We are a consumer brand with a pocket range for teenagers, made for us under contract. We want a folding mini camera quadcopter that travels inside its own handheld controller.

1. Volume is 200,000 sets a year. Aim for an ex-works cost of 14 US dollars a set, without packaging.
2. The controller with the craft stowed fits within 150 x 100 x 55 mm, sticks included.
3. The craft weighs at most 30 g ready to fly, and the whole set at most 180 g with cells.
4. The stowed craft is covered but visible on the shelf. It goes back in without the user having to find the right way round.
5. It hovers indoors for at least 4 minutes per charge. Full thrust is at least 1.4 times its weight.
6. It sends 720p video to a phone by WiFi. Control works to 40 m in sight, on 2.4 GHz.
7. The flight battery changes without tools. It charges in or out of the craft within 2 hours, from the 5 V Micro-B USB lead that we already supply.
8. The controller runs on two AAA cells (IEC R03, up to 10.5 x 44.5 mm). Their compartment opens only with a tool, and its fastener can't get lost.
9. Blade edges are blunt. The rotors stop on command and when blocked. Leave a mount for a clip-on blade guard that we will sell later.
10. Users can replace a propeller without tools.
11. Craft and controller survive a 1 m drop onto a hard floor, with the craft open or folded.
12. The maker is a general toy contractor. It has or buys die casting, sheet metal pressing, board assembly, turning, plastics moulding, springs, printing and painting, cut foam and rubber, wire harnesses and packaging.

**Design reasoning**

**Four rotors in a 50 mm square**

The 150 x 100 x 55 mm limit decides the layout before anything else. A craft lying under the sticks is too tall: the sticks and their board need about 34 mm, and a craft with upright motors about 28 mm, so 62 mm before any walls. The craft therefore goes between the sticks, in an open bay. Each hand needs about 40 mm of width for a stick, keys and grip, which leaves some 70 mm at most. A craft with fixed arms and 40 mm propellers is 95 mm square, so the arms must fold.

The usual fold lays two arms along each side. On a body this short the 40 mm blades of a side would then overlap, and I would need rotors at two heights. Instead all four arms swing the same way round. Each pivot sits at a corner, 16.6 mm from both centre lines, and each rotor is 15.6 mm from its pivot. After 118 degrees of swing each pod parks near the middle of one side, with its blades along that side. Folded, the craft is 50.5 mm square and 28 mm tall. Open, the rotors stand 55 mm apart and the craft measures 95 mm over the blades. The parked tips clear the next propeller by less than half a millimetre, so 40 mm is as large as this fold takes.

The fold also has fourfold symmetry, which answers the wish for no right way round. Four sockets in the bay floor take the feet under the pods in any quarter turn. Each is 9 mm across, for a foot that continues the 8.2 mm pod, with a 1.2 mm chamfer to lead it in.

**Holding an arm open**

A motor pushes back on its arm with its own torque, 0.7 mN m at full throttle. A screw or latch on each arm would hold that, but adds parts and a step for the user. I mould a springy finger into the upper shell instead, which drops into two notches in the arm's hub. It is 5.1 mm long from its root to the notch and on average 2 x 1.05 mm, so 3EI/L³ gives about 10 N/mm in ABS. With the hub's play taken up it still climbs to 0.29 mm of bend. That is 2.9 N x tan 55° x 4 mm, or about 17 mN m, over twenty times the full-throttle torque. It is also low enough that a knock of about 1.1 N at the pod folds the arm instead of loading it. A knock the other way goes into a skirt on the lower shell, which is the open stop.

The arm turns on a 3.2 mm post of the upper shell, plastic on plastic. One 1.4 mm screw per corner closes the shells and traps the arm.

**Lift, current and minutes**

I design for 27 g, so each rotor carries 0.066 N in a hover. The cost aim rules out brushless motors: each needs a three-phase driver, while a brushed one needs a single transistor and a diode. I choose 6 x 15 mm coreless motors with the propeller pressed straight on the 0.8 mm shaft. I estimate 0.35 to 0.45 mN m in a hover and 0.7 mN m at full throttle. Thrust and torque both rise with speed squared, so full thrust is at least 0.7 / 0.45 = 1.56 times the weight, given 3.7 V at the motors.

A hover takes 0.6 to 0.7 A a motor and 0.4 A for the boards, so 2.8 to 3.2 A. A 220 mAh cell then lasts 4.1 to 4.7 minutes. Full throttle takes 4 x 1.03 + 0.4 = 4.5 A, and the cell is rated at 30C, or 6.6 A. A blocked motor draws 2.7 A through a plug rated at 2.5 A, so the firmware must cut it promptly.

**Pack, boards and heat**

A bare pouch on a lead is cheap, but teenagers will dent it and strain its plug. I put the cell in a closed pack that slides in from the tail onto two blade contacts. The pack carries its own protection, charger and Micro-B socket, so it charges in the craft or on a table. At 0.2 A the bulk of the charge takes 0.22 / 0.2 = 1.1 hours. A catch holds the pack in the belly, and ribs in a window let a thumb push it out. The tail arm has to be swung open first.

Above the belly the stack runs: pack to 9.8 mm, WiFi board from 10.0 to 10.8, flight board from 13.8 to 14.6, roof at 17.8. The WiFi board plugs under the flight board by a 3 mm connector, so no lead joins the two shells. I expect it to give off about 1.4 W close over the cell, so the shell has vents and the flight board shuts the video off when the craft stands idle. That rests on firmware, which can hang, so a thermal switch on the WiFi board also cuts the board's supply by itself. It's sold with trip points 10 degrees apart.

The motor leads run in a channel under each arm, round the hub and into keyed plugs, with a loop for the swing. The camera looks out on the seam between the shells, and its short flex goes to the WiFi board.

**A controller round a hole**

The bay is part of the upper housing. Its walls bulge inward beside the sticks, which leaves 2.7 mm between each stick's dome and the wall. The board is a U round the bay and carries both stick modules and nine key switches. The two AAA cells lie end to end under the front. Side by side they would need a bridging contact; in a row one spring and two identical stamped clips do. The long door is held by a hook and ten tabs, and a captive screw stops it sliding off them.

The lid must be clear and must also snap into its hinge and latch, so it is polycarbonate; acrylic is likely to crack at those bends. The stowed propeller hubs reach 36.0 mm above the table and the lid's inside is at 37.4 mm.

At 200,000 sets every plastic piece is injection moulded. Housings, shells and arms are ABS, with walls of about 1 mm on the craft and 1.5 mm on the controller, and mostly 0.6 to 1 degree of draft. The propellers are polypropylene, which bends in a strike. Most pieces open in a straight pull. The lower shell needs a slide for its tail window, and the arm three for its cooling slots. The cell contacts come off a progressive die, and the barometer's foam off a steel-rule die.

**Putting it together**

The upper housing lies on its face. Keys go in, then the finished board with its four screws, then the lower housing, cells, door and lid. The craft is built upside down in its upper shell: round key, flight board, arms with their motors, camera and WiFi board. The lower shell and four pivot screws close it, the propellers press on, and the battery pack slides in last. The same screws open it for a new arm or motor.

**Against the brief**

- Volume: the processes suit it, but the rate isn't shown. Arms alone come to 800,000 a year; mould cavities and cycle times are to be worked out.
- Cost: not costed. Brushed motors, hand-folded arms and moulded-in detents serve it. Pieces and assembly must be priced against the 14 dollars before release.
- Stowed size: met, about 136 x 89 x 47.6 mm over the stick knobs.
- Mass: to be weighed. I estimate 24 to 27 g for the craft and 137 to 156 g for the set.
- Visible, and any way round: met, in any quarter turn. The blades must be turned along the sides by finger before the lid closes.
- Four minutes: missed. The low end, 4.1 minutes, leaves almost nothing for unused charge: at 3.2 A four minutes take 213 of the 220 mAh. The pack needs a larger cell. The present one fills its case, so room, weight and charging time are to be worked out together; at 30 g the thrust falls to 1.56 x 27 / 30 = 1.40.
- Thrust: not shown. The calculated 1.56 leaves out a part-used cell and the voltage lost at 4.5 A in cell, contacts, shunt and transistors. I have to work those out, then test.
- Video and 40 m of control: to be tested.
- Battery change: the layout needs no tool, only one arm swung open; the push that frees the catch is to be tested. Charging within 2 hours: to be tested, with 1.1 hours plus the taper at the end.
- AAA compartment: met, by the captive screw, whose 2 mm thread stays behind a lip with a 1.7 mm hole. Two 44.5 mm cells leave the spring 4.6 mm.
- Blunt blades: met, with edges 0.55 mm thick. Stopping is missed: it rests on firmware, itself still to be tested, with no hardware stop. The motors need a cut-off that works without the firmware. To be worked out are how it tells a blocked motor from a starting one, which can draw as much, how it obeys the stop command when the firmware hangs, and what thrust its voltage drop costs.
- Guard mount: met, a pad with two rails on each pod.
- Propeller change: the press fit is meant to pull off by hand; to be tested.
- 1 m drop: to be tested, open and folded.
- Maker's trades: they cover the pieces made for this set. Ultrasonic welding of the battery cover isn't on the list, so the maker has yet to be asked.

The weak spots are my own trades. The detent fingers stay slightly bent all their life and may creep. With their 0.18 mm of preload gone, 0.11 mm of bend still holds about 6 mN m, but the arm may rattle; warm storage in both notches must be tried. The WiFi board warms the space over the cell. The trip point of its thermal switch must be chosen by a test before release, to stay on through a normal flight and to trip before the cell reaches its temperature limit; a hot craft then loses its picture. A lid forced past its open stop will start to yield at its slits, by my estimate from about 6 N at its edge. That stays open: before release the slits' ends must be made stronger, or the hinge must let go first.

**Runaway rotors, a short flight and a weak lid**

The motor cut-off, the larger cell and the change to the lid or its hinge aren't yet in the model that follows. All three hold up its release.

design.py (build123d, millimetres) builds the pieces and their assembly, and ends with product, the parts list, where each made piece names the folder of its shop programs. Its other words: bodies: what moves as one, the first standing still; joins: how the copies of a body hold; joints: a tree, each at 0 in the pose drawn; after: joints that move first; holds_by: the pair that keeps a setting, or hand, or load; loose: taken away before the rest moves; flexible: thin and springy; stops: copies that meet at the end of a range; followers: pushed along until they touch; cables: drawn only; order: each copy with the way it comes from, and how far; show: about six seconds of the product at work; limbs: a latch, tab or flap that bends as part of its piece; yearly: how many are made in a year; spec: the ratings, loads, sizes and flows of such a product; drives: what moves each axis; tools: tool points with their payload; balances: it walks, flies, swims or balances. Part 1 of 2:

FILE: design.py
import functools
import math

from build123d import *


DRAFT, FINE_DRAFT = 1, 0.6

# Controller housing. The origin lies on the table under the middle of the bay.
DECK, SEAM, WALL = 32, 6, 1.5
CEILING = DECK - WALL
FRONT, SIDE, REAR = -56.5, 65.1, 28.6
BAND_Y, BAND_Z, BAND_HALF = -54.4, 26.6, 33.2
PLAN = [(34.4, BAND_Y, 3), (39.3, FRONT, 3), (66.5, FRONT, 11), (66.5, -38.6, 4), (SIDE, -36, 4), (SIDE, 12, 4),
        (68.4, 17.5, 5), (67, 24, 5), (50, 31.3, 30), (40.2, 32.4, 3), (37, REAR, 3)]  # right half: x, y, corner radius
GRIP_PROFILE = [(-48.9, 0, 4), (-51.5, 1.2, 4), (-58.4, 0.3, 18), (-73, -8, 0)]  # y, height over the deck, radius
GRIP_SKEW, EDGE_ROUND = 0.15, 1.8
PANEL_HALF, PANEL_FRONT, PANEL_REAR, GROOVE = 60, -30.9, 10, 0.6
TUCK = 5.5  # chamfer of the lower housing
TOWERS, TOWER_TOP = [(x * s, y) for x, y in ((52, -48.2), (55, 17.5)) for s in (1, -1)], 18
CRUSH = 0.1  # how far a crush rib stands into what it holds
BOSS_R, PILOT_R = 2.2, 0.8  # for 2 mm tapping screws

# Bay and lid
BAY_HALF, BAY_FLOOR, SOCKET_R, SOCKET_DEPTH, BULGE_R = 26.7, 12, 4.5, 4.4, 16.8
SOCKET_LEAD_IN = 1.2
BELLY_RECESS = [(10.6, -15, 1), (10.6, 3, 1.5), (15, 10, 1.7), (11.8, 12.8, 1.7), (7.2, 7.4, 1.5)]
LID_HALF, LID_FRONT, LID_RIM, LID_TOP, LID_WALL, LID_PLAY = 28.2, -29.2, 31, 38.6, 1.2, 0.3
HINGE_Y, HINGE_Z, HINGE_PIN_R, CRADLE_END, EAR_R = 25.6, 29.5, 1.2, 29.7, 2.2
NOTCH_X, NOTCH_END = 25.05, 28.4
HINGE_TIP_R, HINGE_PIN_END, EAR_BACK, EAR_SLIT = 0.9, 30.4, 1.5, 1.4
TIP_RAMP, CRADLE_LEAD_IN, SNAP_ANGLE = 0.5, 0.35, 30  # together they cam an ear in by more than its tip lies under the deck
REBATE_HALF, REBATE_FRONT = LID_HALF + LID_PLAY, LID_FRONT - LID_PLAY
LID_OPEN, LID_STOP = 96, 100
TAB_HALF, TAB_T, TAB_END, TAB_CORNER, BEAD_Z, BEAD = 5.6, 1.05, 23.8, 1, 25.6, 1.1
CATCH_Z, CATCH_ANGLE = 26.1, 60  # the bead lies 0.7 under the lip
LID_HEEL, HEEL_RELIEF = HINGE_Z + 3.25, 0.4  # the rear wall's edge; beside the ears it butts on the housing when open

# Sticks and keys
STICK_X, STICK_Y, STICK_Z, STICK_TILT = 41.5, -10.5, 21.5, 25
RING_R, OPENING_R, RING_HEIGHT = 12.4, 9.3, 1.5
DOME_R, DOME_WALL, DOME_RIM, NECK_R, SPIGOT_R = 12.6, 1.1, 3.9, 3.2, 2.2
KNOB_Z, KNOB_R, KNOB_RIBS, KNOB_TEETH = 38.2, 4, 30, 10
LEVER_R, LEVER_FLAT, LEVER_TOP = 2, 1.5, 11.5  # 4 mm flatted shaft of a 16 mm stick module
KEY_X, KEY_Y, KEY_PITCH, KEY_R, KEY_TOP, KEY_PLAY, KEY_TRAVEL = 58.8, -9.6, 12.9, 3.8, 34.3, 0.2, 0.25
KEYS = [(x * s, y) for s in (1, -1) for x, y in [*((KEY_X, KEY_Y + k * KEY_PITCH) for k in (-1, 0, 1)), (47.8, 11)]]
LARGE_KEY, LARGE_KEY_R = (36, 17), 5.3
KEY_EARS, EAR_REACH, WIDE_EAR, NARROW_EAR, DOME_RELIEF = CEILING - 1.5, 1.1, 2.6, 1.6, 0.5
SWITCH_HEIGHT, PLUNGER_R = 13, 1.75  # 6 x 6 x 13 tactile switch

# Controller board and cells
BOARD_Z, BOARD_T = 14, 1.2
BOARD_TOP = BOARD_Z + BOARD_T
BOARD_PLAN = [(44, -50, 1), (49, -43, 1), (62.8, -43, 2), (62.8, 9, 1), (55, 11.5, 1), (45, 22.5, 1), (29.4, 22.5, 1), (29.4, -29.6, 1.5)]
BOARD_SCREWS = [(x * s, y) for x, y in ((52.5, -28), (40, 7)) for s in (1, -1)]
CELL_Y, CELL_Z, CELL_R, CELL_LENGTH, BOX_WIDTH, BOX_WALL = -36.6, 6.75, 5.15, 44.3, 11, 1.2  # IEC R03 (AAA)
SPRING_FITTED, SPRING_FREE, SPRING_R, SPRING_WIRE = 5, 9, 2.1, 0.4  # its end coil lies within the 4.3 mm minus contact of IEC R03
CONTACT_T, CONTACT_W, CONTACT_BEND, CONTACT_LEGS = 0.3, 7, 0.4, (9.2, 3)
TAG_W, TAG_LENGTH, TAG_SHOULDER, CONTACT_EYE, CONTACT_EYE_END = 2.6, 3.8, 1.6, 1.1, 1.3
BARB, BARB_DEPTH, BARB_RAMP, GUIDE = 0.4, 3, 1.5, 0.9
BOX_HALF = CELL_LENGTH + SPRING_FITTED / 2 + CONTACT_T
BOX_TOP, BOX_END_TOP = BOARD_Z - 0.2, 12.2
DOOR_HALF, DOOR_WIDTH, DOOR_T, DOOR_SLIDE, DOOR_PLAY, DOOR_HOOK = 56, 14, 1.3, 2.5, 0.2, 2.2
DOOR_TABS, DOOR_TAB, DOOR_TAB_REACH, DOOR_TAB_Z = (18, 0, 5, 1), 4, 1.6, (WALL + 0.15, WALL + 1.45)  # five pairs, 18 apart
DOOR_SCREW, DOOR_SEAT, DOOR_LIP, DOOR_BOSS_R = (52.5, 3.9), 1.8, 0.9, 3
CAPTIVE_LENGTH, CAPTIVE_THREAD, CAPTIVE_WAIST = 9, 4, 1.4
DOOR_BOSS_TOP = DOOR_SEAT + CAPTIVE_LENGTH - CAPTIVE_THREAD
BUZZER, BOARD_AERIAL, SUPPLY_SOCKET = (26, -42), (-33, -46), (35.5, -25.5)

# Craft. Its heights count from the underside of the belly.
CRAFT_Z = 50.5
BODY_HALF, BELLY_HALF, SHELL = 15.6, 12.2, 1
STEP, SPLIT, ROOF, PAD_TOP = 7.8, 14, 17.8, 18.6
PIVOT, KNUCKLE_R, KNUCKLE_TOP, POST_R, SMALL_PILOT_R = 16.6, 5.3, 16.4, 1.6, 0.55
CORNERS = (0, 90, 180, 270)  # turns from the front right corner
PLATE_PLAN = [(5.2, -3.8, 4.4), (6.4, -11.6, 2.7), (12.2, -11.6, 3), (12.2, 11.6, 3.2), (6, 11.6, 2.8), (5.6, -0.3, 5.4)]
PLATE_T, PLATE_CROWN = 1.35, 450
PEG_GRID, PEG_R = (18.6, 18.6), 0.8
ROUND_KEY_Y, ROUND_KEY_R, POWER_Y, POWER_R, STEM_R = 5.4, 2, -9.4, 2.9, 0.7
POWER_ROOT, POWER_BEND_Y, POWER_GAP, SMALL_TRAVEL, ROUND_KEY_FLANGE = 15.3, -14.4, 0.25, 0.2, PAD_TOP - SHELL - 0.4
FINGER_T, FINGER_TIP, FINGER_ROOT, FINGER_END, FINGER_TOP, FINGER_LEAD_IN = 1, 1.3, 3, 9.7, 15.3, 0.3  # detent
CLICK, PRELOAD, FLANK = 0.22, 0.18, 55  # the finger's lift from a notch, how far it is bent in it (more than the hub's play), and the flanks' angle
SADDLE = [(-1, 4.2, 2.6, 16.1), (-4, 5, 3, 16.5), (-7, 6.4, 3.9, 17), (-10, 8.5, 6, 17.5)]  # from the pivot: distance, half widths at foot and crown, height
CREST = [(4.5, 1.9, 0.4), (1.6, 3, 0.4), (-0.8, 1, 0.4)]

# Arms, motors and propellers
ARM_LENGTH, ARM_HALF, ARM_OPEN, ARM_SWING = 15.6, 2.2, -45, 118
ARM_FOLDED = ARM_OPEN + ARM_SWING
ARM_BOTTOM, ARM_TOP, ARM_PARTING, ARM_WALL = STEP + 0.1, SPLIT - 0.1, 10.6, 1.1
HUB_R, HUB_PLAY, WIRE_WAY_TOP = 4.2, 0.15, 9.5
FINGER_X = CLICK + PRELOAD - HUB_R - FINGER_T / 2
LEAD_D, LEAD_Z, SLEEVE_X, SLEEVE_R, SLEEVE_LENGTH = 0.5, 9.15, 5.6, 1.25, 2
POD_R, POD_BOTTOM, POD_TOP, FOOT_END, FOOT_X = 4.1, 2, 18.8, -4, 9.2
POD_SLOT_W, POD_SLOT_Z, POD_SLOT_TURNS = 1.3, (4, 9.2), (-90, 0, 90)
MOTOR_R, MOTOR_LENGTH, MOTOR_FACE, SHAFT_R, SHAFT_OUT = 3, 15, 17.9, 0.4, 4.9  # 0615 coreless motor
PROP_Z, PROP_HUB_R, PROP_HEIGHT, BLADE_Z = 19.3, 1.9, 4.7, 1.75
BLADE = [(1, 2.6, 32), (4, 4.2, 30), (8, 6.2, 25), (12, 7, 21), (15.5, 6.6, 18), (18, 5.4, 16), (19.4, 3.9, 15), (20, 2.2, 15)]  # radius, chord, pitch angle
BLADE_T, BLADE_EDGE = 0.85, 0.55

# Flight battery: a closed pack that slides in from the tail
POUCH, SWELL = (19, 24, 6), 0.7  # the cell, and the room over it for its tape and a tenth of its thickness
CASE_WALL, CASE_HALF, CASE_PLAY, COVER_T, COVER_LIP = 1, 10.9, 0.15, 1.05, 0.7
CASE_BOTTOM, CASE_TAIL, CASE_NOSE = SHELL + 0.05, 0.1 - BODY_HALF, BODY_HALF - SHELL - 0.1
CASE_FLOOR = CASE_BOTTOM + CASE_WALL
CASE_TOP = CASE_FLOOR + POUCH[2] + SWELL
PACK_TOP = CASE_TOP + COVER_T
HOOD_HALF, HOOD_FRONT, HOOD_TOP, HOOD_MOUTH = 5, -6.1, 12.9, 3.3
THIN_BOARD, PACK_BOARD_Y, CHARGE_LAMP, CELL_TAB_X, CELL_TAB_Z = 0.8, -11.1, (-6, 2.9), 5, 5
USB, USB_OVERHANG = (7.5, 2.45, 5), 0.7  # USB 2.0 Micro-B receptacle
BLADE_PITCH, CONTACT_BLADE, BLADES_Z, HEADER_Y = 4, (0.5, 3.8, 1.3), 10.7, HOOD_FRONT + 0.3
THUMB_HALF, THUMB_END, THUMB_RIBS, THUMB_RIB_Y = 7, 0, (0, 2.2, 1, 3), -6
TONGUE_HALF, TONGUE_ROOT, CATCH_Y, CATCH_HALF, CATCH_HEIGHT = 3.3, 12, 1.2, 2, 0.7
VENT_GRID, VENT_Y = (15.4, 4, 2, 3), 7

# Boards and camera: the WiFi board is plugged under the flight board
WIFI_Z, LINK_STACK, LINK = PACK_TOP + 0.2, 3, (-5.9, 0.3)
WIFI_TOP = WIFI_Z + THIN_BOARD
WIFI_PLAN = [(14, -3.2, 1), (14, 2.6, 1), (11.4, 2.6, 1), (11.4, 12.2, 1)]
WIFI_AERIAL, FLEX_SOCKET = (9.6, 9), (0, 9.3)
THERMAL_SWITCH, THERMAL_SIZE = (-6.5, 4.4), (2.9, 2.8, 1.45)  # SOT-23-5, over its leads
FLIGHT_Z, FLIGHT_HALF, FLIGHT_SCREW_X, FLIGHT_AERIAL = WIFI_TOP + LINK_STACK, 13, 10.6, (5.6, 11.9)
FLIGHT_TOP = FLIGHT_Z + THIN_BOARD
SMALL_SWITCH_HEIGHT, BARO, BARO_SIZE, FOAM_SIZE, FOAM_CORNER = 1.6, (-6.4, -6), (2.5, 2, 1), (4.5, 4.5, 1.5), 0.5
FOAM_Z = FLIGHT_TOP + BARO_SIZE[2] - 0.4  # squeezed by a quarter
MOTOR_SOCKET, MOTOR_PLUG_END, MOTOR_PLUG_PITCH = (9, 8.3), 2.5, 1.2
CORNER_SIGNS = ((1, -1), (1, 1), (-1, 1), (-1, -1))
CAMERA_SIZE, CAMERA_BACK, CAMERA_Z, LENS_R = 6, 11.2, SPLIT, 2.2
CAMERA_RIB = CAMERA_SIZE / 2 + 1.1
TAIL_LAMP_X, TAIL_LAMP_Z = 7.9, 12

UP, DOWN = (Align.CENTER, Align.CENTER, Align.MIN), (Align.CENTER, Align.CENTER, Align.MAX)


def tan(degrees):
    return math.tan(math.radians(degrees))


def level(z):
    return Plane.XY.offset(z)


def both_sides(half):
    return [*half, *((-c[0], *c[1:]) for c in half[::-1])]


def outline(corners):
    """A polygon through (x, y) or (x, y, corner radius)."""
    if sum(a[0] * b[1] - a[1] * b[0] for a, b in zip(corners, [*corners[1:], corners[0]])) < 0:
        corners = corners[::-1]
    points, edges, ends = [Vector(c[:2]) for c in corners], [], []
    for k, (corner, here) in enumerate(zip(corners, points)):
        back, ahead = (points[k - 1] - here).normalized(), (points[(k + 1) % len(points)] - here).normalized()
        reach = (corner[2] if len(corner) > 2 else 0) / tan(back.get_angle(ahead) / 2)
        ends.append((here + back * reach, here + ahead * reach))
        edges.append([Edge.make_tangent_arc(ends[-1][0], -back, ends[-1][1])] if reach else [])
    for k, (_, start) in enumerate(ends):
        edges[k].append(Edge.make_line(start, ends[(k + 1) % len(ends)][0]))
    return Face(Wire([edge for pair in edges for edge in pair]))


def frame(x0, x1, y0, y1, radius=0):
    return outline([(x0, y0, radius), (x1, y0, radius), (x1, y1, radius), (x0, y1, radius)])


def drafted(sketch, start, end, angle=DRAFT):
    """The sketch, true at the height start, drawn to the height end and narrowing on its way."""
    with BuildPart() as prism:
        with BuildSketch(level(start)):
            add(sketch)
        extrude(amount=end - start)
        if angle:
            draft([f for f in prism.faces() if abs(f.normal_at().Z) < 0.01], Plane((0, 0, start), z_dir=(0, 0, end - start)), angle)
    return prism.part


def turned(profile):
    """A solid of revolution about z through (radius, z) or (radius, z, corner radius)."""
    with BuildPart() as solid:
        with BuildSketch(Plane.XZ):
            add(outline(profile))
        revolve(axis=Axis.Z)
    return solid.part


def pin(radius, start, end, angle=FINE_DRAFT):
    return turned([(0, start), (radius, start), (radius - abs(end - start) * tan(angle), end), (0, end)])


def crush_ribs(radius, count, start, end, turn=0):
    """Sharp ribs along a bore, which a shaft of that radius flattens; their lead-in is at start."""
    lead = math.copysign(0.6, end - start)
    with BuildPart() as rib:
        for z, back in ((start, 0.3), (start + lead, 0), (end, 0)):
            with BuildSketch(level(z)):
                add(outline([(radius - CRUSH + back, 0), (radius + 0.3 + back, -0.4), (radius + 0.3 + back, 0.4)]))
        loft(ruled=True)
    return [rib.part.rotate(Axis.Z, turn + 360 * k / count) for k in range(count)]


def edges_between(shape, first, second):
    others = [e for f in shape.faces() if second(f) for e in f.edges()]
    return [e for f in shape.faces() if first(f) for e in f.edges() if any(e.is_same(o) for o in others)]


def corner_place(turn, angle=0):
    """The pivot at one corner of the craft, its x axis at that angle."""
    return Rot(0, 0, turn) * Pos(PIVOT, -PIVOT) * Rot(0, 0, angle)


KNUCKLES = [corner_place(turn, ARM_OPEN) for turn in CORNERS]


# ---------------------------------------------------------------- controller housing

@functools.cache
def plan(inset=0):
    with BuildSketch() as shape:
        add(outline(both_sides(PLAN)))
        if inset:
            offset(amount=-inset)
    return shape.sketch


def tucked_plan(inset):
    middle = (FRONT + REAR) / 2
    return outline(both_sides([(x * (1 - inset / SIDE), middle + (y - middle) * (1 - inset / (middle - FRONT)), r * 0.8) for x, y, r in PLAN]))


def band_scoop(wall):
    """The sloping band between the two front grips, right half."""
    slope, half, back = Plane((0, BAND_Y, BAND_Z - wall), x_dir=(1, 0, 0), z_dir=(0, -0.26, 1)), BAND_HALF + wall / 2, 11.4 + wall / 2
    with BuildPart() as scoop:
        for rise, wider, deeper, radius in ((0, 0, 0, 2), (8, 8.2, 5, 7)):
            with BuildSketch(slope.offset(rise)):
                add(outline([(-10, -12), (half + wider, -12), (half + wider, back + deeper, radius), (-10, back + deeper)]))
        loft(ruled=True)
        fillet(scoop.faces().sort_by(Axis.Z)[0].edges().filter_by(lambda e: e.center().Y > BAND_Y - 9 and e.center().X > -9), 1)
    return scoop.part


@functools.cache
def housing_form(wall=0):
    """The upper housing as a solid; with a wall, the room inside it."""
    top, side = (lambda f: f.normal_at().Z > 0.2), (lambda f: abs(f.normal_at().Z) < 0.05 and f.center().X > 0.01)
    with BuildPart() as form:
        add(drafted(plan(wall), SEAM, DECK + 4))
        with BuildSketch(Plane.YZ):
            add(outline([(50, 0), (50, DECK - wall), *((y, DECK - wall + z, r) for y, z, r in GRIP_PROFILE), (GRIP_PROFILE[-1][0], 0)]))
        extrude(amount=72, dir=(1, GRIP_SKEW, 0), mode=Mode.INTERSECT)
        add(band_scoop(wall), mode=Mode.SUBTRACT)
        if not wall:
            fillet([e for e in form.edges(Select.NEW) if e.center().Z > DECK - 0.5 and e.center().X > 0.01], 2)
            fillet(edges_between(form.part, top, side), EDGE_ROUND)
        mirror(about=Plane.YZ)
    return form.part


def bulge(radius):
    return turned([(0, 0), (radius + STICK_Z * tan(DRAFT), 0), (radius - radius * tan(DRAFT), STICK_Z + radius, radius - 0.2), (0, STICK_Z + radius)])


def keyhole(grow):
    """The socket for a pod and its foot, about the arm's pivot."""
    with BuildSketch() as shape:
        with Locations((ARM_LENGTH, 0)):
            Circle(SOCKET_R + grow)
        add(frame(FOOT_X - 0.5 - grow, ARM_LENGTH, -ARM_HALF - 0.3 - grow, 0.6 + grow, 0.6 + grow))
    return shape.sketch


def socket_chamfer():
    with BuildPart() as funnel:
        for z, grow in ((BAY_FLOOR - SOCKET_LEAD_IN - 0.1, -0.1), (BAY_FLOOR, SOCKET_LEAD_IN)):
            with BuildSketch(level(z)):
                add(keyhole(grow))
        loft(ruled=True)
    return funnel.part


@functools.cache
def bay_form(wall=0):
    """The hollow of the bay; with a wall, the tub that holds it."""
    half = BAY_HALF + wall
    with BuildPart() as bay:
        add(drafted(frame(-half, half, -half, half, 1.5 + wall), LID_RIM, BAY_FLOOR - wall))
        if not wall:  # the sockets' chamfers lead the feet in when the craft is dropped in askew
            with Locations(*[corner_place(turn, ARM_FOLDED) for turn in CORNERS]):
                add(socket_chamfer())
            add(drafted(frame(-half, half, -half, half, 1.5), LID_RIM, BAY_FLOOR - SOCKET_DEPTH), mode=Mode.INTERSECT)
        with Locations((STICK_X, STICK_Y), (-STICK_X, STICK_Y)):
            add(bulge(BULGE_R - wall), mode=Mode.SUBTRACT)
        with Locations(*[corner_place(turn, ARM_FOLDED) for turn in CORNERS]):
            add(drafted(keyhole(wall * 0.8), BAY_FLOOR, BAY_FLOOR - SOCKET_DEPTH - wall * 0.8))
        if wall:  # the rear socket joins the rear wall
            rear = (corner_place(90, ARM_FOLDED) * Pos(ARM_LENGTH, 0)).position
            add(drafted(frame(rear.X - 3.7, rear.X + 3.7, rear.Y, REAR - 1), BAY_FLOOR, BAY_FLOOR - SOCKET_DEPTH - wall * 0.8))
        with BuildSketch(level(BAY_FLOOR)):
            add(outline(both_sides(BELLY_RECESS)))
            if wall:
                offset(amount=wall)
        extrude(amount=-0.8 - wall)
    return bay.part


def hinge_blocks():
    with BuildPart() as blocks:
        add(drafted(frame(BAY_HALF - 0.1, CRADLE_END, HINGE_Y - 4.6, REAR - 1), CEILING, HINGE_Z - 4.6, FINE_DRAFT))
        mirror(about=Plane.YZ)
    return blocks.part


def lid_notches():
    """Room for the lid's tab and ears, and the cradles for its pins."""
    with BuildPart() as notches:
        add(drafted(frame(-TAB_HALF - 0.9, TAB_HALF + 0.9, REBATE_FRONT, -BAY_HALF + 1), LID_RIM, TAB_END - 1, FINE_DRAFT))
        for s in (1, -1):
            add(drafted(frame(s * NOTCH_X, s * NOTCH_END, HINGE_Y - 3, REAR + 1), LID_RIM, HINGE_Z - 2.7, FINE_DRAFT))
            with BuildSketch(Plane.YZ.offset(s * LID_HALF)):
                with Locations((HINGE_Y, HINGE_Z + 2)):
                    SlotCenterToCenter(4, 2 * HINGE_PIN_R + 0.2, rotation=90)
            extrude(amount=s * (CRADLE_END - LID_HALF))
            with BuildSketch(Plane.XZ.offset(-HINGE_Y)):
                add(outline([(s * CRADLE_END, DECK), (s * (CRADLE_END + CRADLE_LEAD_IN), DECK), (s * CRADLE_END, DECK - CRADLE_LEAD_IN / tan(SNAP_ANGLE))]))
            extrude(amount=HINGE_PIN_R + 0.1, both=True)
    return notches.part


def key_guides(radius):
    """Two ribs under the deck, between which only a key's narrow ear fits: the key can't turn, nor go in the wrong way round."""
    gap, foot = NARROW_EAR / 2 + KEY_PLAY, KEY_EARS - KEY_TRAVEL
    with BuildPart() as guides:
        with BuildSketch(Plane.XZ.offset(-radius - KEY_PLAY - 0.05)):
            add(outline([(gap, CEILING), (gap + 0.02, foot + 0.4), (gap + 0.25, foot), (gap + 1.25, foot), (gap + 1.3, CEILING)]))
            mirror(about=Plane.YZ)
        extrude(amount=-1.2)
    return guides.part


def dome_relief():
    return pin(OPENING_R + DOME_RELIEF + 0.1, CEILING - 0.1, CEILING + DOME_RELIEF + 0.1, 45)


def make_upper_housing():
    with BuildPart() as housing:
        add(housing_form())
        add(housing_form(WALL), mode=Mode.SUBTRACT)
        # Bay: its tub, the collar under the lid's rebate, the lip for the latch
        add(bay_form(WALL))
        add(drafted(frame(-REBATE_HALF - 1.3, REBATE_HALF + 1.3, REBATE_FRONT - 1.3, HINGE_Y - 4, 2), CEILING, LID_RIM - WALL, 0))
        add(drafted(frame(-TAB_HALF - 2, TAB_HALF + 2, REBATE_FRONT - 1.25, -BAY_HALF - 0.5), CEILING, CATCH_Z, FINE_DRAFT))
        add(hinge_blocks())
        add(bay_form(), mode=Mode.SUBTRACT)
        with BuildSketch(level(LID_RIM)):
            add(outline(both_sides([(REBATE_HALF, REBATE_FRONT, 3.2), (REBATE_HALF, REAR + 1)])))
        extrude(amount=2, mode=Mode.SUBTRACT)
        add(lid_notches(), mode=Mode.SUBTRACT)
        # Panel line, stick rings and key holes
        with BuildSketch(level(DECK)):
            for grow, mode in ((GROOVE / 2, Mode.ADD), (-GROOVE / 2, Mode.SUBTRACT)):
                add(frame(-PANEL_HALF - grow, PANEL_HALF + grow, PANEL_FRONT - grow, PANEL_REAR + grow, 3 + grow), mode=mode)
        extrude(amount=-0.35, mode=Mode.SUBTRACT)
        with Locations((STICK_X, STICK_Y), (-STICK_X, STICK_Y)):
            add(turned([(0, DECK), (RING_R, DECK), (OPENING_R + 0.8, DECK + RING_HEIGHT, 0.8), (0, DECK + RING_HEIGHT)]))
            add(pin(OPENING_R + 0.06, DECK + RING_HEIGHT, CEILING, DRAFT), mode=Mode.SUBTRACT)
            add(dome_relief(), mode=Mode.SUBTRACT)
        with BuildSketch(level(DECK)):
            with Locations(*KEYS):
                Circle(KEY_R + KEY_PLAY)
            with Locations(LARGE_KEY):
                Circle(LARGE_KEY_R + KEY_PLAY)
        extrude(amount=-WALL, mode=Mode.SUBTRACT)
        for places, radius in ((KEYS, KEY_R), ([LARGE_KEY], LARGE_KEY_R)):
            with Locations(*places):
                add(key_guides(radius))
        # Bosses for the board and the lower housing
        for places, end in ((BOARD_SCREWS, BOARD_TOP), (TOWERS, TOWER_TOP)):
            with Locations(*places):
                add(pin(BOSS_R, end, CEILING + 1, -FINE_DRAFT))
                add(turned([(0, end), (PILOT_R + 0.3, end), (PILOT_R, end + 0.4), (PILOT_R - 0.12, CEILING - 0.5), (0, CEILING - 0.5)]), mode=Mode.SUBTRACT)
    return housing.part


@functools.cache
def dish(wall=0):
    """The lower housing as a solid; with a wall, the room inside it."""
    rim = plan(wall + 1.1) if wall else plan()
    with BuildPart() as form:
        with BuildSketch(level(wall)):
            add(tucked_plan(TUCK + wall / 2))
        with BuildSketch(level(SEAM - 1)):
            add(rim)
        loft(ruled=True)
        add(drafted(rim, SEAM - 1, SEAM + wall, 0))
    return form.part


def door_pocket(wall=0):
    """The room in which the door's boss slides."""
    half = DOOR_BOSS_R + DOOR_PLAY + wall
    return frame(-half, half + DOOR_SLIDE, -half, half, half - 0.2)


@functools.cache
def base_fittings():
    """What stands on the lower housing's floor: the door's seat, the cell box, the door's boss and the screw towers."""
    side = BOX_WIDTH / 2 + BOX_WALL
    with BuildPart() as fittings:
        with Locations((0, CELL_Y)):
            add(drafted(frame(-DOOR_HALF - 1.5, DOOR_HALF + DOOR_SLIDE + 1.5, -DOOR_WIDTH / 2 - 1.5, DOOR_WIDTH / 2 + 1.5, 2), 1, DOOR_T + 1.4, 0))
            add(drafted(frame(-BOX_HALF - WALL, BOX_HALF + WALL, -side, side), BOX_END_TOP, 1, -FINE_DRAFT))
            add(drafted(frame(-BOX_HALF + 7, BOX_HALF - 7, -side, side), BOX_END_TOP, BOX_TOP, FINE_DRAFT))
            with Locations(DOOR_SCREW):
                add(drafted(door_pocket(BOX_WALL), DOOR_BOSS_TOP + BOX_WALL, DOOR_T, -FINE_DRAFT))
                add(pin(BOSS_R, DOOR_BOSS_TOP, DOOR_BOSS_TOP + CAPTIVE_THREAD + 0.6))
        with Locations(*TOWERS):
            add(pin(3.7, WALL - 0.2, TOWER_TOP))
    return fittings.part


def tab_room(start, inner, outer, bottom, top):
    """A cut at each tab of the door, from start to where the tab lies when the door is slid open."""
    with BuildPart() as room:
        with Locations((0, CELL_Y)):
            with GridLocations(*DOOR_TABS):
                for s in (1, -1):
                    add(drafted(frame(start - DOOR_TAB / 2 - DOOR_PLAY, DOOR_TAB / 2 + DOOR_SLIDE + DOOR_PLAY, s * inner, s * outer), bottom, top, 0))
    return room.part


def hook_windows():
    """The room over the floor for the door's hook and tabs."""
    edge = DOOR_WIDTH / 2 + DOOR_PLAY
    return [drafted(frame(-DOOR_HALF - DOOR_HOOK - 0.3, -DOOR_HALF + 4.5, CELL_Y - 4.2, CELL_Y + 4.2), WALL, SEAM - 2, 0), tab_room(0, edge, edge + DOOR_TAB_REACH, WALL, SEAM - 2)]


def make_lower_housing():
    with BuildPart() as housing:
        add(dish())
        add(drafted(plan(WALL + 0.15), SEAM, SEAM + WALL, 0))
        add(dish(WALL), mode=Mode.SUBTRACT)
        add(drafted(frame(-6, 9, BAY_HALF - 2, REAR), SEAM, SEAM + WALL, 0), mode=Mode.SUBTRACT)  # the lip gives way to the rear socket
        add(base_fittings())
        with Locations(*TOWERS):
            add(pin(2.4, 0, TOWER_TOP - WALL), mode=Mode.SUBTRACT)
            add(pin(1.15, 0, TOWER_TOP, 0), mode=Mode.SUBTRACT)
        with Locations((0, CELL_Y)):
            # Room for the cells; the guides at its ends take the contacts' barbs and keep a reversed cell off the plus contact
            end = [(BOX_HALF - GUIDE, BOX_WIDTH / 2), (BOX_HALF - GUIDE, CONTACT_W / 2 + 0.15), (BOX_HALF, CONTACT_W / 2 + 0.15)]
            add(drafted(outline(both_sides([*end, *((x, -y) for x, y in end[::-1])])), BOX_END_TOP, 0, -FINE_DRAFT), mode=Mode.SUBTRACT)
            edge = DOOR_WIDTH / 2 + DOOR_PLAY
            add(drafted(frame(-DOOR_HALF - DOOR_PLAY, DOOR_HALF + DOOR_SLIDE + DOOR_PLAY, -edge, edge, 1), 0, DOOR_T, 0), mode=Mode.SUBTRACT)
            # Window for the door's hook, and the pocket and pilot hole for its screw
            add(drafted(frame(-DOOR_HALF - DOOR_PLAY, -DOOR_HALF + 4.5, -4.2, 4.2), 0, WALL, 0), mode=Mode.SUBTRACT)
            with Locations(DOOR_SCREW):
                add(drafted(door_pocket(), DOOR_BOSS_TOP, 0, -FINE_DRAFT), mode=Mode.SUBTRACT)
                add(pin(PILOT_R, DOOR_BOSS_TOP, DOOR_BOSS_TOP + CAPTIVE_THREAD + 0.6), mode=Mode.SUBTRACT)
                add(pin(PILOT_R + 0.3, DOOR_BOSS_TOP, DOOR_BOSS_TOP + 0.4, 45), mode=Mode.SUBTRACT)
        # The door's tabs go in through notches of the floor, and slide on over it
        add(hook_windows(), mode=Mode.SUBTRACT)
        add(tab_room(0, BOX_WIDTH / 2, edge, 0, DOOR_TAB_Z[1] + DOOR_PLAY), mode=Mode.SUBTRACT)
        add(tab_room(DOOR_SLIDE, edge, edge + DOOR_TAB_REACH, 0, WALL), mode=Mode.SUBTRACT)
        # Sound holes for the buzzer
        with BuildSketch():
            with Locations((BUZZER[0], FRONT + TUCK + 4)):
                with GridLocations(3, 0, 5, 1):
                    Circle(0.6)
        extrude(amount=WALL, mode=Mode.SUBTRACT)
    return housing.part


def make_cell_door():
    """Held by its hook and ten tabs; the screw keeps it from sliding off them."""
    edge, (low, high), lip = DOOR_WIDTH / 2, DOOR_TAB_Z, DOOR_SEAT + DOOR_LIP
    with BuildPart() as door:
        with BuildSketch():
            RectangleRounded(2 * DOOR_HALF, DOOR_WIDTH, 0.8)
        extrude(amount=DOOR_T)
        with BuildSketch(Plane.XZ):
            add(outline([(-DOOR_HALF, DOOR_T), (-DOOR_HALF + 1.6, DOOR_T), (-DOOR_HALF + 1.6, high), (-DOOR_HALF - DOOR_HOOK, high), (-DOOR_HALF - DOOR_HOOK, low + 0.3),
                         (-DOOR_HALF - DOOR_HOOK + 0.5, low), (-DOOR_HALF, low)]))
        extrude(amount=4, both=True)
        with BuildPart(mode=Mode.PRIVATE) as tabs:
            with BuildSketch(Plane.YZ):
                add(outline([(edge - DOOR_T, DOOR_T), (edge, DOOR_T), (edge, low), (edge + DOOR_TAB_REACH, low), (edge + DOOR_TAB_REACH, high), (edge - DOOR_T, high)]))
            extrude(amount=DOOR_TAB / 2, both=True)
            chamfer(tabs.edges().filter_by(Axis.Y).filter_by_position(Axis.Z, low - 0.01, low + 0.01).sort_by(Axis.X)[0], 0.3)
            mirror(about=Plane.XZ)
        with GridLocations(*DOOR_TABS):
            add(tabs.part)
        # Two ribs stiffen it, and cradle the cells
        for s in (1, -1):
            add(drafted(frame(5 - BOX_HALF, BOX_HALF - 5, s * 3.5, s * 4.6), DOOR_T, 2.7))
        # The screw's waist turns in a lip; undone, its thread stays in the chamber behind
        with Locations(DOOR_SCREW):
            add(pin(DOOR_BOSS_R, DOOR_T, DOOR_BOSS_TOP))
            add(turned([(0, 0), (2.1, 0), (2.05, DOOR_SEAT), (PILOT_R + 0.05, DOOR_SEAT), (PILOT_R + 0.05, lip), (1.8, lip), (1.9, DOOR_BOSS_TOP), (0, DOOR_BOSS_TOP)]), mode=Mode.SUBTRACT)
    return door.part


def make_contact():
    """A barbed clip that straddles the end wall of the cell box, with a solder tag that stands off it; x points away from the cells."""
    (inner, outer), wide = CONTACT_LEGS, CONTACT_BEND + CONTACT_T
    with BuildPart() as contact:
        with BuildSketch(Plane.XZ):
            add(outline([(-CONTACT_T, -inner), (0, -inner), (0, 0, CONTACT_BEND), (WALL, 0, CONTACT_BEND), (WALL, -outer, wide), (WALL + TAG_LENGTH, -outer), (WALL + TAG_LENGTH, CONTACT_T - outer),
                         (WALL + CONTACT_T, CONTACT_T - outer, CONTACT_BEND), (WALL + CONTACT_T, CONTACT_T, wide), (-CONTACT_T, CONTACT_T, wide)]))
        extrude(amount=CONTACT_W / 2, both=True)
        with BuildSketch(Plane.YZ):
            add(outline(both_sides([(CONTACT_W / 2, -BARB_DEPTH - BARB_RAMP), (CONTACT_W / 2 + BARB, -BARB_DEPTH)])))
        extrude(amount=-CONTACT_T)
        with BuildSketch(level(-TAG_SHOULDER)):
            for s in (1, -1):
                add(frame(WALL / 2, WALL + TAG_LENGTH, s * TAG_W / 2, s * CONTACT_W))
            with Locations((WALL + TAG_LENGTH - CONTACT_EYE_END, 0)):
                Circle(CONTACT_EYE / 2)
        extrude(amount=-outer, mode=Mode.SUBTRACT)
    return contact.part


def make_supply_socket():  # JST PH S2B-PH-K
    """Hangs under the board, its mouth toward x; a slot keys the plug."""
    with BuildPart() as socket:
        add(drafted(frame(-1.35, 6.25, -2.95, 2.95), 0, -4.8, 0))
        add(drafted(frame(1.4, 6.25, -2.38, 2.38), -0.5, -4.3, 0), mode=Mode.SUBTRACT)
        add(drafted(frame(2.4, 6.25, -0.6, 0.6), -4.3, -4.8, 0), mode=Mode.SUBTRACT)
    return socket.part


def make_supply_plug():  # JST PHR-2
    with BuildPart() as plug:
        add(drafted(frame(1.4, 8.25, -2.4, 2.4), -0.5, -4.3, 0))
        chamfer(plug.faces().sort_by(Axis.X)[0].edges(), 0.4)
        add(drafted(frame(2.6, 8.25, -0.5, 0.5), -4.3, -4.8, 0))
    return plug.part


def make_cell_spring():
    with BuildPart() as spring:
        with BuildSketch():
            Circle(SPRING_R)
            Circle(SPRING_R - SPRING_WIRE, mode=Mode.SUBTRACT)
        extrude(amount=SPRING_FITTED)
    return spring.part


def make_aaa_cell():
    with BuildPart() as cell:
        add(turned([(0, 0), (CELL_R, 0, 0.4), (CELL_R, CELL_LENGTH - 1.2, 0.4), (1.85, CELL_LENGTH - 1.2), (1.85, CELL_LENGTH), (0, CELL_LENGTH)]))
    return cell.part


def lid_form(wall=0):
    """The closed lid with its skirt down to the tab's end; with a wall, the room inside it."""
    grow = (LID_RIM - TAB_END) * tan(DRAFT) - wall
    with BuildPart() as form:
        add(drafted(outline(both_sides([(LID_HALF + grow, LID_FRONT - grow, 3 - wall), (LID_HALF + grow, REAR + grow, 1.7 - wall)])), TAB_END, LID_TOP - wall))
        fillet(form.faces().sort_by(Axis.Z)[-1].edges(), 1.4 - wall * 0.95)
    return form.part


def make_lid():
    with BuildPart() as lid:
        add(lid_form())
        add(lid_form(LID_WALL), mode=Mode.SUBTRACT)
        # A slit frees each side wall from the rear wall, so that its ear springs in when the lid is pushed into its hinge
        for s in (1, -1):
            inside = LID_HALF - LID_WALL + 0.15
            add(drafted(frame(s * (inside - EAR_SLIT), s * inside, HINGE_Y + EAR_BACK - 0.5, REAR + 1), TAB_END, LID_TOP - LID_WALL), mode=Mode.SUBTRACT)
        # The skirt is cut back to the rim, which leaves the two ears and the tab
        with BuildPart(mode=Mode.SUBTRACT):
            with BuildSketch(Plane.YZ):
                add(outline([(LID_FRONT - 1, TAB_END), (REAR + 1, TAB_END), (REAR + 1, LID_HEEL), (HINGE_Y + EAR_BACK, LID_HEEL), (HINGE_Y + EAR_BACK, HINGE_Z), (HINGE_Y - EAR_R, HINGE_Z),
                             (HINGE_Y - EAR_R, LID_RIM), (LID_FRONT - 1, LID_RIM)]))
                with Locations((HINGE_Y + (EAR_BACK - EAR_R) / 2, HINGE_Z)):
                    Circle((EAR_R + EAR_BACK) / 2, mode=Mode.SUBTRACT)
            extrude(amount=LID_HALF + 1, both=True)
            add(drafted(frame(-TAB_HALF, TAB_HALF, LID_FRONT - 2, LID_FRONT + 3), LID_RIM, TAB_END), mode=Mode.SUBTRACT)
        add(drafted(frame(-TAB_HALF - 1, TAB_HALF + 1, LID_FRONT + TAB_T, LID_FRONT + 3), LID_RIM, TAB_END, -DRAFT), mode=Mode.SUBTRACT)
        add(drafted(frame(4.5 - LID_HALF, LID_HALF - 4.5, REAR - 2, REAR + 1), LID_HEEL, LID_HEEL + HEEL_RELIEF, 0), mode=Mode.SUBTRACT)
        # The bead closes over a 34 degree ramp; a thumb on the front wall frees it, and so does a firm pull
        with BuildSketch(Plane.YZ):
            add(outline([(LID_FRONT + 0.1, TAB_END + 0.02), (LID_FRONT - BEAD, BEAD_Z, 0.25), (LID_FRONT + 0.1, BEAD_Z + (BEAD + 0.1) / tan(CATCH_ANGLE))]))
        extrude(amount=TAB_HALF - 0.5, both=True)
        with BuildSketch(Plane.XZ.offset(-LID_FRONT)):
            add(frame(-TAB_HALF - 1, TAB_HALF + 1, TAB_END - 1, TAB_END + TAB_CORNER))
            add(frame(0.1 - TAB_HALF, TAB_HALF - 0.1, TAB_END, LID_RIM, TAB_CORNER), mode=Mode.SUBTRACT)
        extrude(amount=2, both=True, mode=Mode.SUBTRACT)
        # Each pin's tip has a ramp on the side that leads while the lid stands open, and is square where the deck holds it
        for s in (1, -1):
            with Locations(Location((0, HINGE_Y, HINGE_Z), (0, 90 * s, 0))):
                add(turned([(0, LID_HALF - 0.5), (HINGE_PIN_R, LID_HALF - 0.5), (HINGE_PIN_R, CRADLE_END - 0.85), (HINGE_TIP_R, CRADLE_END - 0.35), (HINGE_TIP_R, HINGE_PIN_END), (0, HINGE_PIN_END)]))
            with BuildSketch(level(HINGE_Z)):
                ramp = HINGE_Y + HINGE_TIP_R - TIP_RAMP / tan(SNAP_ANGLE)
                add(outline([(s * HINGE_PIN_END, ramp), (s * HINGE_PIN_END, ramp + 1), (s * (HINGE_PIN_END - tan(SNAP_ANGLE)), ramp + 1)]))
            extrude(amount=HINGE_PIN_R, both=True, mode=Mode.SUBTRACT)
    return lid.part


# ---------------------------------------------------------------- sticks and keys

def make_stick_frame():
    """The fixed part of the stick module, about its pivot: frame and two potentiometers."""
    floor, top = BOARD_TOP - STICK_Z, 4.2
    with BuildPart() as module:
        add(drafted(frame(-6.6, 6.6, -6.6, 6.6, 0.5), floor, top, 0))
        add(drafted(frame(-5.6, 5.6, -5.6, 5.6), floor + 1, top - 0.6, 0), mode=Mode.SUBTRACT)
        window = top * tan(STICK_TILT) + LEVER_R * math.hypot(1, tan(STICK_TILT))
        add(drafted(frame(-window, window, -window, window), top, top - 1, STICK_TILT), mode=Mode.SUBTRACT)
        for face in (Plane.YZ.offset(6.6), Plane.XZ.offset(6.6)):
            with BuildSketch(face):
                add(outline([(-4.5, floor), (4.5, floor), (4.5, 3.6, 3), (-4.5, 3.6, 3)]))
            extrude(amount=3)
        Cylinder(1.25, 13.2, rotation=(0, 90, 0), mode=Mode.SUBTRACT)
    return module.part


def make_stick_yoke():
    with BuildPart() as yoke:
        with BuildSketch():
            Rectangle(11, 6.4)
        extrude(amount=1.4, both=True)
        Cylinder(1.2, 13, rotation=(0, 90, 0))
        Box(7.6, 2 * LEVER_R + 0.1, 4, mode=Mode.SUBTRACT)
        Cylinder(0.85, 7, rotation=(90, 0, 0), mode=Mode.SUBTRACT)
    return yoke.part


def make_stick_lever():
    with BuildPart() as lever:
        add(turned([(0, -2.4), (LEVER_R, -2.4, 0.8), (LEVER_R, LEVER_TOP, 0.3), (0, LEVER_TOP)]))
        Cylinder(0.8, 6.2, rotation=(90, 0, 0))
        add(drafted(frame(LEVER_FLAT, 3, -3, 3), 7, LEVER_TOP, 0), mode=Mode.SUBTRACT)
    return lever.part


def make_stick_dome():
    """About the stick's pivot."""
    socket, shoulder = 7.4, KNOB_Z - STICK_Z
    with BuildPart() as dome:
        Sphere(DOME_R)
        Sphere(DOME_R - DOME_WALL, mode=Mode.SUBTRACT)
        split(bisect_by=level(DOME_RIM))
        add(turned([(0, socket), (NECK_R - 0.1, socket), (NECK_R, DOME_R - 1), (NECK_R + 0.5, DOME_R - 0.9), (NECK_R, DOME_R + 0.4, 1), (NECK_R - 0.05, shoulder), (SPIGOT_R, shoulder),
                    (SPIGOT_R, shoulder + 2.9), (SPIGOT_R - 0.3, shoulder + 3.6), (0, shoulder + 3.6)]))
        # Socket for the module's 4 mm flatted shaft
        with BuildSketch(level(LEVER_TOP)):
            Circle(LEVER_R - 0.01)
            add(frame(LEVER_FLAT, 3, -3, 3), mode=Mode.SUBTRACT)
        extrude(amount=-3, mode=Mode.SUBTRACT)
        add(pin(LEVER_R + 0.2, socket, LEVER_TOP - 3, 8), mode=Mode.SUBTRACT)
        add(pin(1.2, LEVER_TOP, shoulder + 2.4, DRAFT), mode=Mode.SUBTRACT)
        add(crush_ribs(LEVER_R, 3, LEVER_TOP - 3, LEVER_TOP, 60))
    return dome.part


def make_stick_knob():
    ribbed, crown = 5.7, 9.4
    with BuildPart() as knob:
        add(turned([(0, 0), (KNOB_R, 0), (KNOB_R - 0.1, ribbed + 0.5, 0.5), (0, ribbed + 0.5)]))
        with PolarLocations(KNOB_R - 0.15, KNOB_RIBS):
            add(pin(0.35, 0, ribbed))
        with BuildPart():
            with BuildSketch(Plane.XZ):
                add(outline([(2.2, ribbed), (3.6, ribbed), (3.55, crown - 0.9, 1.2), (3.1, crown, 0.3), (2.25, crown)]))
            tooth = revolve(axis=Axis.Z, revolution_arc=22, mode=Mode.PRIVATE)
            with PolarLocations(0, KNOB_TEETH):
                add(tooth)
        add(turned([(0, 0), (SPIGOT_R + 0.35, 0), (SPIGOT_R + 0.1, 0.3), (SPIGOT_R + 0.05, 4.9), (0, 4.9)]), mode=Mode.SUBTRACT)
    return knob.part


def key_cap(radius, top):
    """A key that sits on its switch, captive by two ears under the deck; the narrow one runs between two ribs."""
    ears, seat = KEY_EARS, BOARD_TOP + SWITCH_HEIGHT
    with BuildPart() as key:
        add(turned([(0, seat - 3), (PLUNGER_R + 1.15, seat - 3), (PLUNGER_R + 1.2, ears), (radius, ears), (radius - 0.06, top - 0.7, 1.1), (radius / 2, top, 6), (0, top)]))
        for s, width in ((1, NARROW_EAR), (-1, WIDE_EAR)):
            add(drafted(frame(-width / 2, width / 2, 0, s * (radius + EAR_REACH), 0.4), ears, ears + 1, 0))
        add(turned([(0, seat - 3), (PLUNGER_R + 0.25, seat - 3), (PLUNGER_R + 0.1, seat - 2.7), (PLUNGER_R + 0.1, seat), (1.4, seat), (1.3, top - 1.6), (0, top - 1.6)]), mode=Mode.SUBTRACT)
    return key.part


def make_key():
    return key_cap(KEY_R, KEY_TOP)


def make_large_key():
    with BuildPart() as key:
        add(key_cap(LARGE_KEY_R, KEY_TOP + 0.3))
        add(turned([(PLUNGER_R + 1.2, KEY_EARS), (LARGE_KEY_R - 1.1, KEY_EARS), (LARGE_KEY_R - 1.2, KEY_TOP - 1.5), (PLUNGER_R + 1.27, KEY_TOP - 1.5)]), mode=Mode.SUBTRACT)
    return key.part


def switch_case(length, width, height, plunger, travel):
    with BuildPart() as case:
        Box(length, width, height, align=UP)
        add(turned([(0, height - 0.6 - travel), (plunger + 0.35, height - 0.6 - travel), (plunger + 0.35, height - 0.2), (plunger + 0.05, height - 0.2), (plunger + 0.05, height), (0, height)]), mode=Mode.SUBTRACT)
    return case.part


def switch_plunger(height, radius, top):
    with BuildPart() as plunger:
        add(turned([(0, height - 0.6), (radius + 0.3, height - 0.6), (radius + 0.3, height - 0.2), (radius, height - 0.2), (radius, top), (0, top)]))
    return plunger.part


def make_key_switch():
    return switch_case(6, 6, 3.6, PLUNGER_R, KEY_TRAVEL)


def make_key_plunger():
    return switch_plunger(3.6, PLUNGER_R, SWITCH_HEIGHT)


def make_small_switch():
    return switch_case(3, 2.5, 1.2, 0.75, SMALL_TRAVEL)


def make_small_plunger():
    return switch_plunger(1.2, 0.75, SMALL_SWITCH_HEIGHT)


def make_controller_board():
    with BuildPart() as board:
        with BuildSketch():
            add(outline(both_sides(BOARD_PLAN)))
            with Locations(*BOARD_SCREWS):
                Circle(1.1, mode=Mode.SUBTRACT)
        extrude(amount=BOARD_T)
    return board.part


# ---------------------------------------------------------------- craft shells

def pad_form(plan_sketch, wall):
    """A raised pad round a key, which falls away toward the nose or the tail."""
    with BuildPart() as pad:
        add(drafted(plan_sketch, SPLIT, PAD_TOP + 1, 3))
        with BuildSketch(Plane.YZ):
            add(outline(both_sides([(BODY_HALF + 1, SPLIT), (BODY_HALF + 1, PAD_TOP - wall - 1.3), (11.5, PAD_TOP - wall, 10)])))
        extrude(amount=10, both=True, mode=Mode.INTERSECT)
        if not wall:
            chamfer(edges_between(pad.part, lambda f: f.normal_at().Z > 0.5, lambda f: abs(f.normal_at().Z) < 0.2), 0.4)
    return pad.part

@functools.cache
def canopy_form(wall=0):
    """The upper shell as a solid; with a wall, the room inside it."""
    half = BODY_HALF - wall
    with BuildPart() as canopy:
        for z, inset in ((SPLIT, 0), (SPLIT + 1.2 - wall / 3, 0.1), (ROOF - 1.1 - wall * 0.7, 1.2 - wall * 0.2), (ROOF - wall, 3.2 - wall * 0.6)):
            with BuildSketch(level(z)):
                RectangleRounded(2 * (half - inset), 2 * (half - inset), 4.5 - wall - inset / 3)
        loft(ruled=True)
        if not wall:
            fillet(canopy.edges().filter_by_position(Axis.Z, SPLIT + 1, ROOF - 1).filter_by(Plane.XY), 2)
        add(pad_form(outline(both_sides([(4.5 - wall, ROUND_KEY_Y - 4.5 + wall, 4.3 - wall), (4.5 - wall, 10.2 + wall / 2, 1.5), (7.6 - wall * 1.2, 13 + wall / 4, 1.2 - wall / 2), (7.6 - wall * 1.2, half - 0.05, 1.2 - wall / 2)])), wall))
        add(pad_form(outline(both_sides([(4.9 - wall, -half + 0.05, 1.2), (4.9 - wall, POWER_Y + 4.9 - wall, 4.7 - wall)])), wall))
        with Locations(*KNUCKLES):
            add(knuckle_cap(wall))
    return canopy.part


def knuckle_cap(wall):
    """The cone over a pivot with its six-sided crest, and the saddle that ties it to the body."""
    rim, crest = KNUCKLE_R - wall * 1.3, KNUCKLE_TOP + 0.8
    with BuildPart() as cap:
        with BuildSketch(Plane.XZ):
            with BuildLine():
                side = SagittaArc((-rim, SPLIT), (wall * 0.6 - 3.7, KNUCKLE_TOP - wall), 0.2 - wall / 10)
                Polyline(side @ 1, (0, KNUCKLE_TOP - wall), (0, SPLIT), side @ 0)
            make_face()
        revolve(axis=Axis.Z)
        for x, foot, crown, top in SADDLE:
            with BuildSketch(Plane.YZ.offset(x)):
                add(outline(both_sides([(foot - wall * 1.5 + (foot - crown) / 5, SPLIT - 0.5), (crown - wall * 0.6, top - wall, 1.5)])))
        loft()
        split(bisect_by=level(SPLIT))
        if not wall:
            add(drafted(outline([*CREST, *((x, -y, r) for x, y, r in CREST[::-1])]), SPLIT + 0.5, crest, 6))
            add(drafted(outline([(3.5, -1.3), (3.5, 1.3), (1.7, 2), (0.1, 0.65), (0.1, -0.65), (1.7, -2)]), crest, crest - 0.4, 30), mode=Mode.SUBTRACT)
    return cap.part


def pivot_post():
    """The post with its shoulder and pilot hole, and the detent finger, which tapers so that it bends evenly; its chamfered end leads it into the notch."""
    root = KNUCKLE_TOP - 0.5
    with BuildPart() as post:
        add(turned([(0, STEP), (POST_R - 0.25, STEP), (POST_R - 0.06, STEP + 0.3), (POST_R, SPLIT), (2.5, SPLIT), (2.5, root), (0, root)]))
        add(pin(SMALL_PILOT_R, STEP, STEP + 4.8), mode=Mode.SUBTRACT)
        for z, width, less in ((FINGER_END, FINGER_TIP, FINGER_LEAD_IN), (FINGER_END + FINGER_LEAD_IN, FINGER_TIP + 0.01, 0), (ARM_PARTING + 0.2, FINGER_TIP + 0.03, 0), (root, FINGER_ROOT, 0)):
            with BuildSketch(level(z)):
                with Locations((FINGER_X, 0)):
                    SlotOverall(width - less, FINGER_T + 2 * (z - FINGER_END) * tan(0.55) - less, rotation=90)
        loft(ruled=True)
    return post.part


def lens_opening():
    """Half of it lies in each shell."""
    with BuildPart() as opening:
        with Locations((0, BODY_HALF - SHELL / 2, CAMERA_Z)):
            Cylinder(LENS_R + 0.1, 2 * SHELL, rotation=(90, 0, 0))
    return opening.part


def make_upper_shell():
    with BuildPart() as shell:
        add(canopy_form())
        add(canopy_form(SHELL), mode=Mode.SUBTRACT)
        with Locations(*KNUCKLES):
            add(pivot_post())
        # The power key is a tongue of the shell, rooted in the tail wall; its stem stands just clear of the switch
        with BuildSketch(level(PAD_TOP)):
            for grow, mode in ((0.5, Mode.ADD), (0, Mode.SUBTRACT)):
                with Locations((0, POWER_Y)):
                    Circle(POWER_R + grow, mode=mode)
                add(frame(-2.1 - grow, 2.1 + grow, -BODY_HALF - 1, POWER_Y), mode=mode)
        extrude(amount=POWER_ROOT - PAD_TOP, mode=Mode.SUBTRACT)
        with Locations((0, POWER_Y)):
            add(pin(STEM_R, FLIGHT_TOP + SMALL_SWITCH_HEIGHT + POWER_GAP, PAD_TOP - 0.5, -DRAFT))
        with BuildSketch(level(PAD_TOP - 0.2)):
            with Locations((0, POWER_Y)):
                Circle(2.3)
                Circle(1.9, mode=Mode.SUBTRACT)
            add(frame(-1.2, 1.2, POWER_Y - 3, POWER_Y), mode=Mode.SUBTRACT)
            add(frame(-0.2, 0.2, POWER_Y - 2.4, POWER_Y + 0.2))
        extrude(amount=0.35)
        with Locations((0, ROUND_KEY_Y)):
            add(pin(ROUND_KEY_R + KEY_PLAY, PAD_TOP, PAD_TOP - SHELL, 0), mode=Mode.SUBTRACT)
        # Holes for the top plate's pegs and bosses for the flight board
        with GridLocations(*PEG_GRID, 2, 2):
            add(pin(PEG_R + 0.12, ROOF, ROOF - SHELL, 0), mode=Mode.SUBTRACT)
        with GridLocations(2 * FLIGHT_SCREW_X, 0, 2, 1):
            add(pin(1.5, FLIGHT_TOP, ROOF - 0.5, -FINE_DRAFT))
            add(pin(SMALL_PILOT_R, FLIGHT_TOP, ROOF), mode=Mode.SUBTRACT)
        # A hollow stud presses the foam that keeps draughts off the barometer
        with Locations(BARO):
            add(pin(1.6, FOAM_Z + FOAM_SIZE[2], ROOF - 0.5, -FINE_DRAFT))
            add(pin(SMALL_PILOT_R, FOAM_Z + FOAM_SIZE[2], ROOF - SHELL), mode=Mode.SUBTRACT)
        # Four ribs pilot the lower shell. Those at the sides back the WiFi board; those at the nose flank the camera and hold the battery down
        pilot = BODY_HALF - SHELL - 0.15
        for s in (1, -1):
            add(drafted(frame(s * (FLIGHT_HALF + 0.25), s * pilot, -1.1, 1.1), WIFI_TOP + 0.1, ROOF - 1.6, -FINE_DRAFT))
            add(drafted(frame(s * (FLIGHT_HALF + 1), s * (BODY_HALF - SHELL / 2), -1, 1), SPLIT, SPLIT + 1.3, 0))
            add(drafted(frame(s * (CAMERA_SIZE / 2 + 0.12), s * CAMERA_RIB, WIFI_PLAN[-1][1] + 0.3, pilot), PACK_TOP + CASE_PLAY, ROOF - 0.3, -FINE_DRAFT))
            add(drafted(frame(s * (CAMERA_SIZE / 2 + 0.15), s * (CAMERA_RIB - 0.03), pilot - 0.5, BODY_HALF - SHELL / 2), SPLIT, SPLIT + 2.9, 0))
        add(drafted(frame(-0.5, 0.5, CAMERA_BACK, CAMERA_BACK + 2.2), CAMERA_Z + CAMERA_SIZE / 2, ROOF, 0))
        add(lens_opening(), mode=Mode.SUBTRACT)
    return shell.part


def make_top_plate():
    with BuildPart() as plate:
        add(drafted(outline(both_sides(PLATE_PLAN)), ROOF, ROOF + 2, 3))
        with Locations((0, 0, ROOF + PLATE_T - PLATE_CROWN)):
            Sphere(PLATE_CROWN, rotation=(0, 90, 0), mode=Mode.INTERSECT)
        chamfer(edges_between(plate.part, lambda f: f.geom_type == GeomType.SPHERE, lambda f: f.geom_type != GeomType.SPHERE), 0.35)
        with GridLocations(*PEG_GRID, 2, 2):
            add(turned([(0, ROOF), (PEG_R, ROOF), (PEG_R, ROOF - 1.2), (PEG_R - 0.25, ROOF - 1.6), (0, ROOF - 1.6)]))
    return plate.part


def make_round_key():
    flange, stem = ROUND_KEY_FLANGE, FLIGHT_TOP + SMALL_SWITCH_HEIGHT
    with BuildPart() as key:
        add(turned([(0, stem), (STEM_R, stem), (0.8, flange - 0.9), (ROUND_KEY_R + 0.8, flange - 0.9), (ROUND_KEY_R + 0.8, flange), (ROUND_KEY_R, flange), (ROUND_KEY_R - 0.03, PAD_TOP + 0.5, 0.3), (0, PAD_TOP + 0.5)]))
    return key.part


@functools.cache
def hull_form(wall=0):
    """The lower shell as a solid; with a wall, the room inside it."""
    half = BODY_HALF - wall
    with BuildPart() as hull:
        add(drafted(frame(-half, half, -half, half), SPLIT, wall, FINE_DRAFT))
        for s in (1, -1):
            add(drafted(frame(s * (BELLY_HALF - wall), s * 25, -25, 25), 0, STEP - SHELL + wall, FINE_DRAFT), mode=Mode.SUBTRACT)
        if not wall:
            fillet(hull.edges().filter_by_position(Axis.Z, -1, STEP - 2).filter_by(lambda e: e.center().Y > -BODY_HALF + 1), 0.7)
    return hull.part


def tail_window():
    """The opening for the battery and its hood, and the slot for the tail lamp."""
    with BuildSketch(Plane.XZ.offset(BODY_HALF - SHELL - 0.2)) as window:
        for half, top in ((CASE_HALF, PACK_TOP), (HOOD_HALF, HOOD_TOP)):
            add(frame(-half - CASE_PLAY, half + CASE_PLAY, SHELL, top + CASE_PLAY))
        with Locations((TAIL_LAMP_X, TAIL_LAMP_Z)):
            Rectangle(3, 1.4)
    return window.sketch


def arm_way():
    """The open part of a knuckle, through which its arm swings."""
    return drafted(outline([(0, -ARM_HALF), (7, -ARM_HALF), (7, 7), (-7, 7), (-7, 0), (0, 0)]), SPLIT, STEP, FINE_DRAFT)


def make_lower_shell():
    with BuildPart() as shell:
        add(hull_form())
        # At each corner: the lug, and the skirt whose end stops the open arm
        with BuildPart(mode=Mode.PRIVATE) as knuckle:
            add(pin(KNUCKLE_R + 0.05, SPLIT, STEP - SHELL))
            add(arm_way(), mode=Mode.SUBTRACT)
        with Locations(*KNUCKLES):
            add(knuckle.part)
        add(hull_form(SHELL), mode=Mode.SUBTRACT)
        with Locations(*KNUCKLES):
            add(pin(HUB_R + HUB_PLAY, SPLIT, STEP), mode=Mode.SUBTRACT)
            add(pin(0.8, STEP, STEP - SHELL, 0), mode=Mode.SUBTRACT)
        extrude(tail_window(), amount=1.3, mode=Mode.SUBTRACT)
        add(lens_opening(), mode=Mode.SUBTRACT)
        # Seats that keep the WiFi board in its connector
        for s in (1, -1):
            add(drafted(frame(s * (FLIGHT_HALF - 0.5), s * (BODY_HALF - SHELL / 2), -0.5, 0.5), STEP, WIFI_Z - 0.05, 0))
        # The window for the thumb, the tongue whose eye catches the battery, and vents
        with BuildSketch():
            add(frame(-THUMB_HALF, THUMB_HALF, -BODY_HALF - 4, THUMB_END, 2))
            for s in (1, -1):
                add(frame(s * TONGUE_HALF, s * (TONGUE_HALF + 1), THUMB_END - 1, TONGUE_ROOT, 0.4))
            add(frame(-CATCH_HALF - CASE_PLAY, CATCH_HALF + CASE_PLAY, CATCH_Y, CATCH_Y + 2.6))
            with Locations((0, VENT_Y)):
                with GridLocations(*VENT_GRID):
                    SlotOverall(4, 1.6)
        extrude(amount=SHELL, mode=Mode.SUBTRACT)
        # Vents beside the belly, which let the air that enters at the knuckles out past the boards
        with BuildSketch(level(STEP)):
            with GridLocations(2 * BELLY_HALF + 2.2, 5.8, 2, 4):
                SlotOverall(3.4, 1.4, rotation=90)
        extrude(amount=-SHELL, mode=Mode.SUBTRACT)
    return shell.part
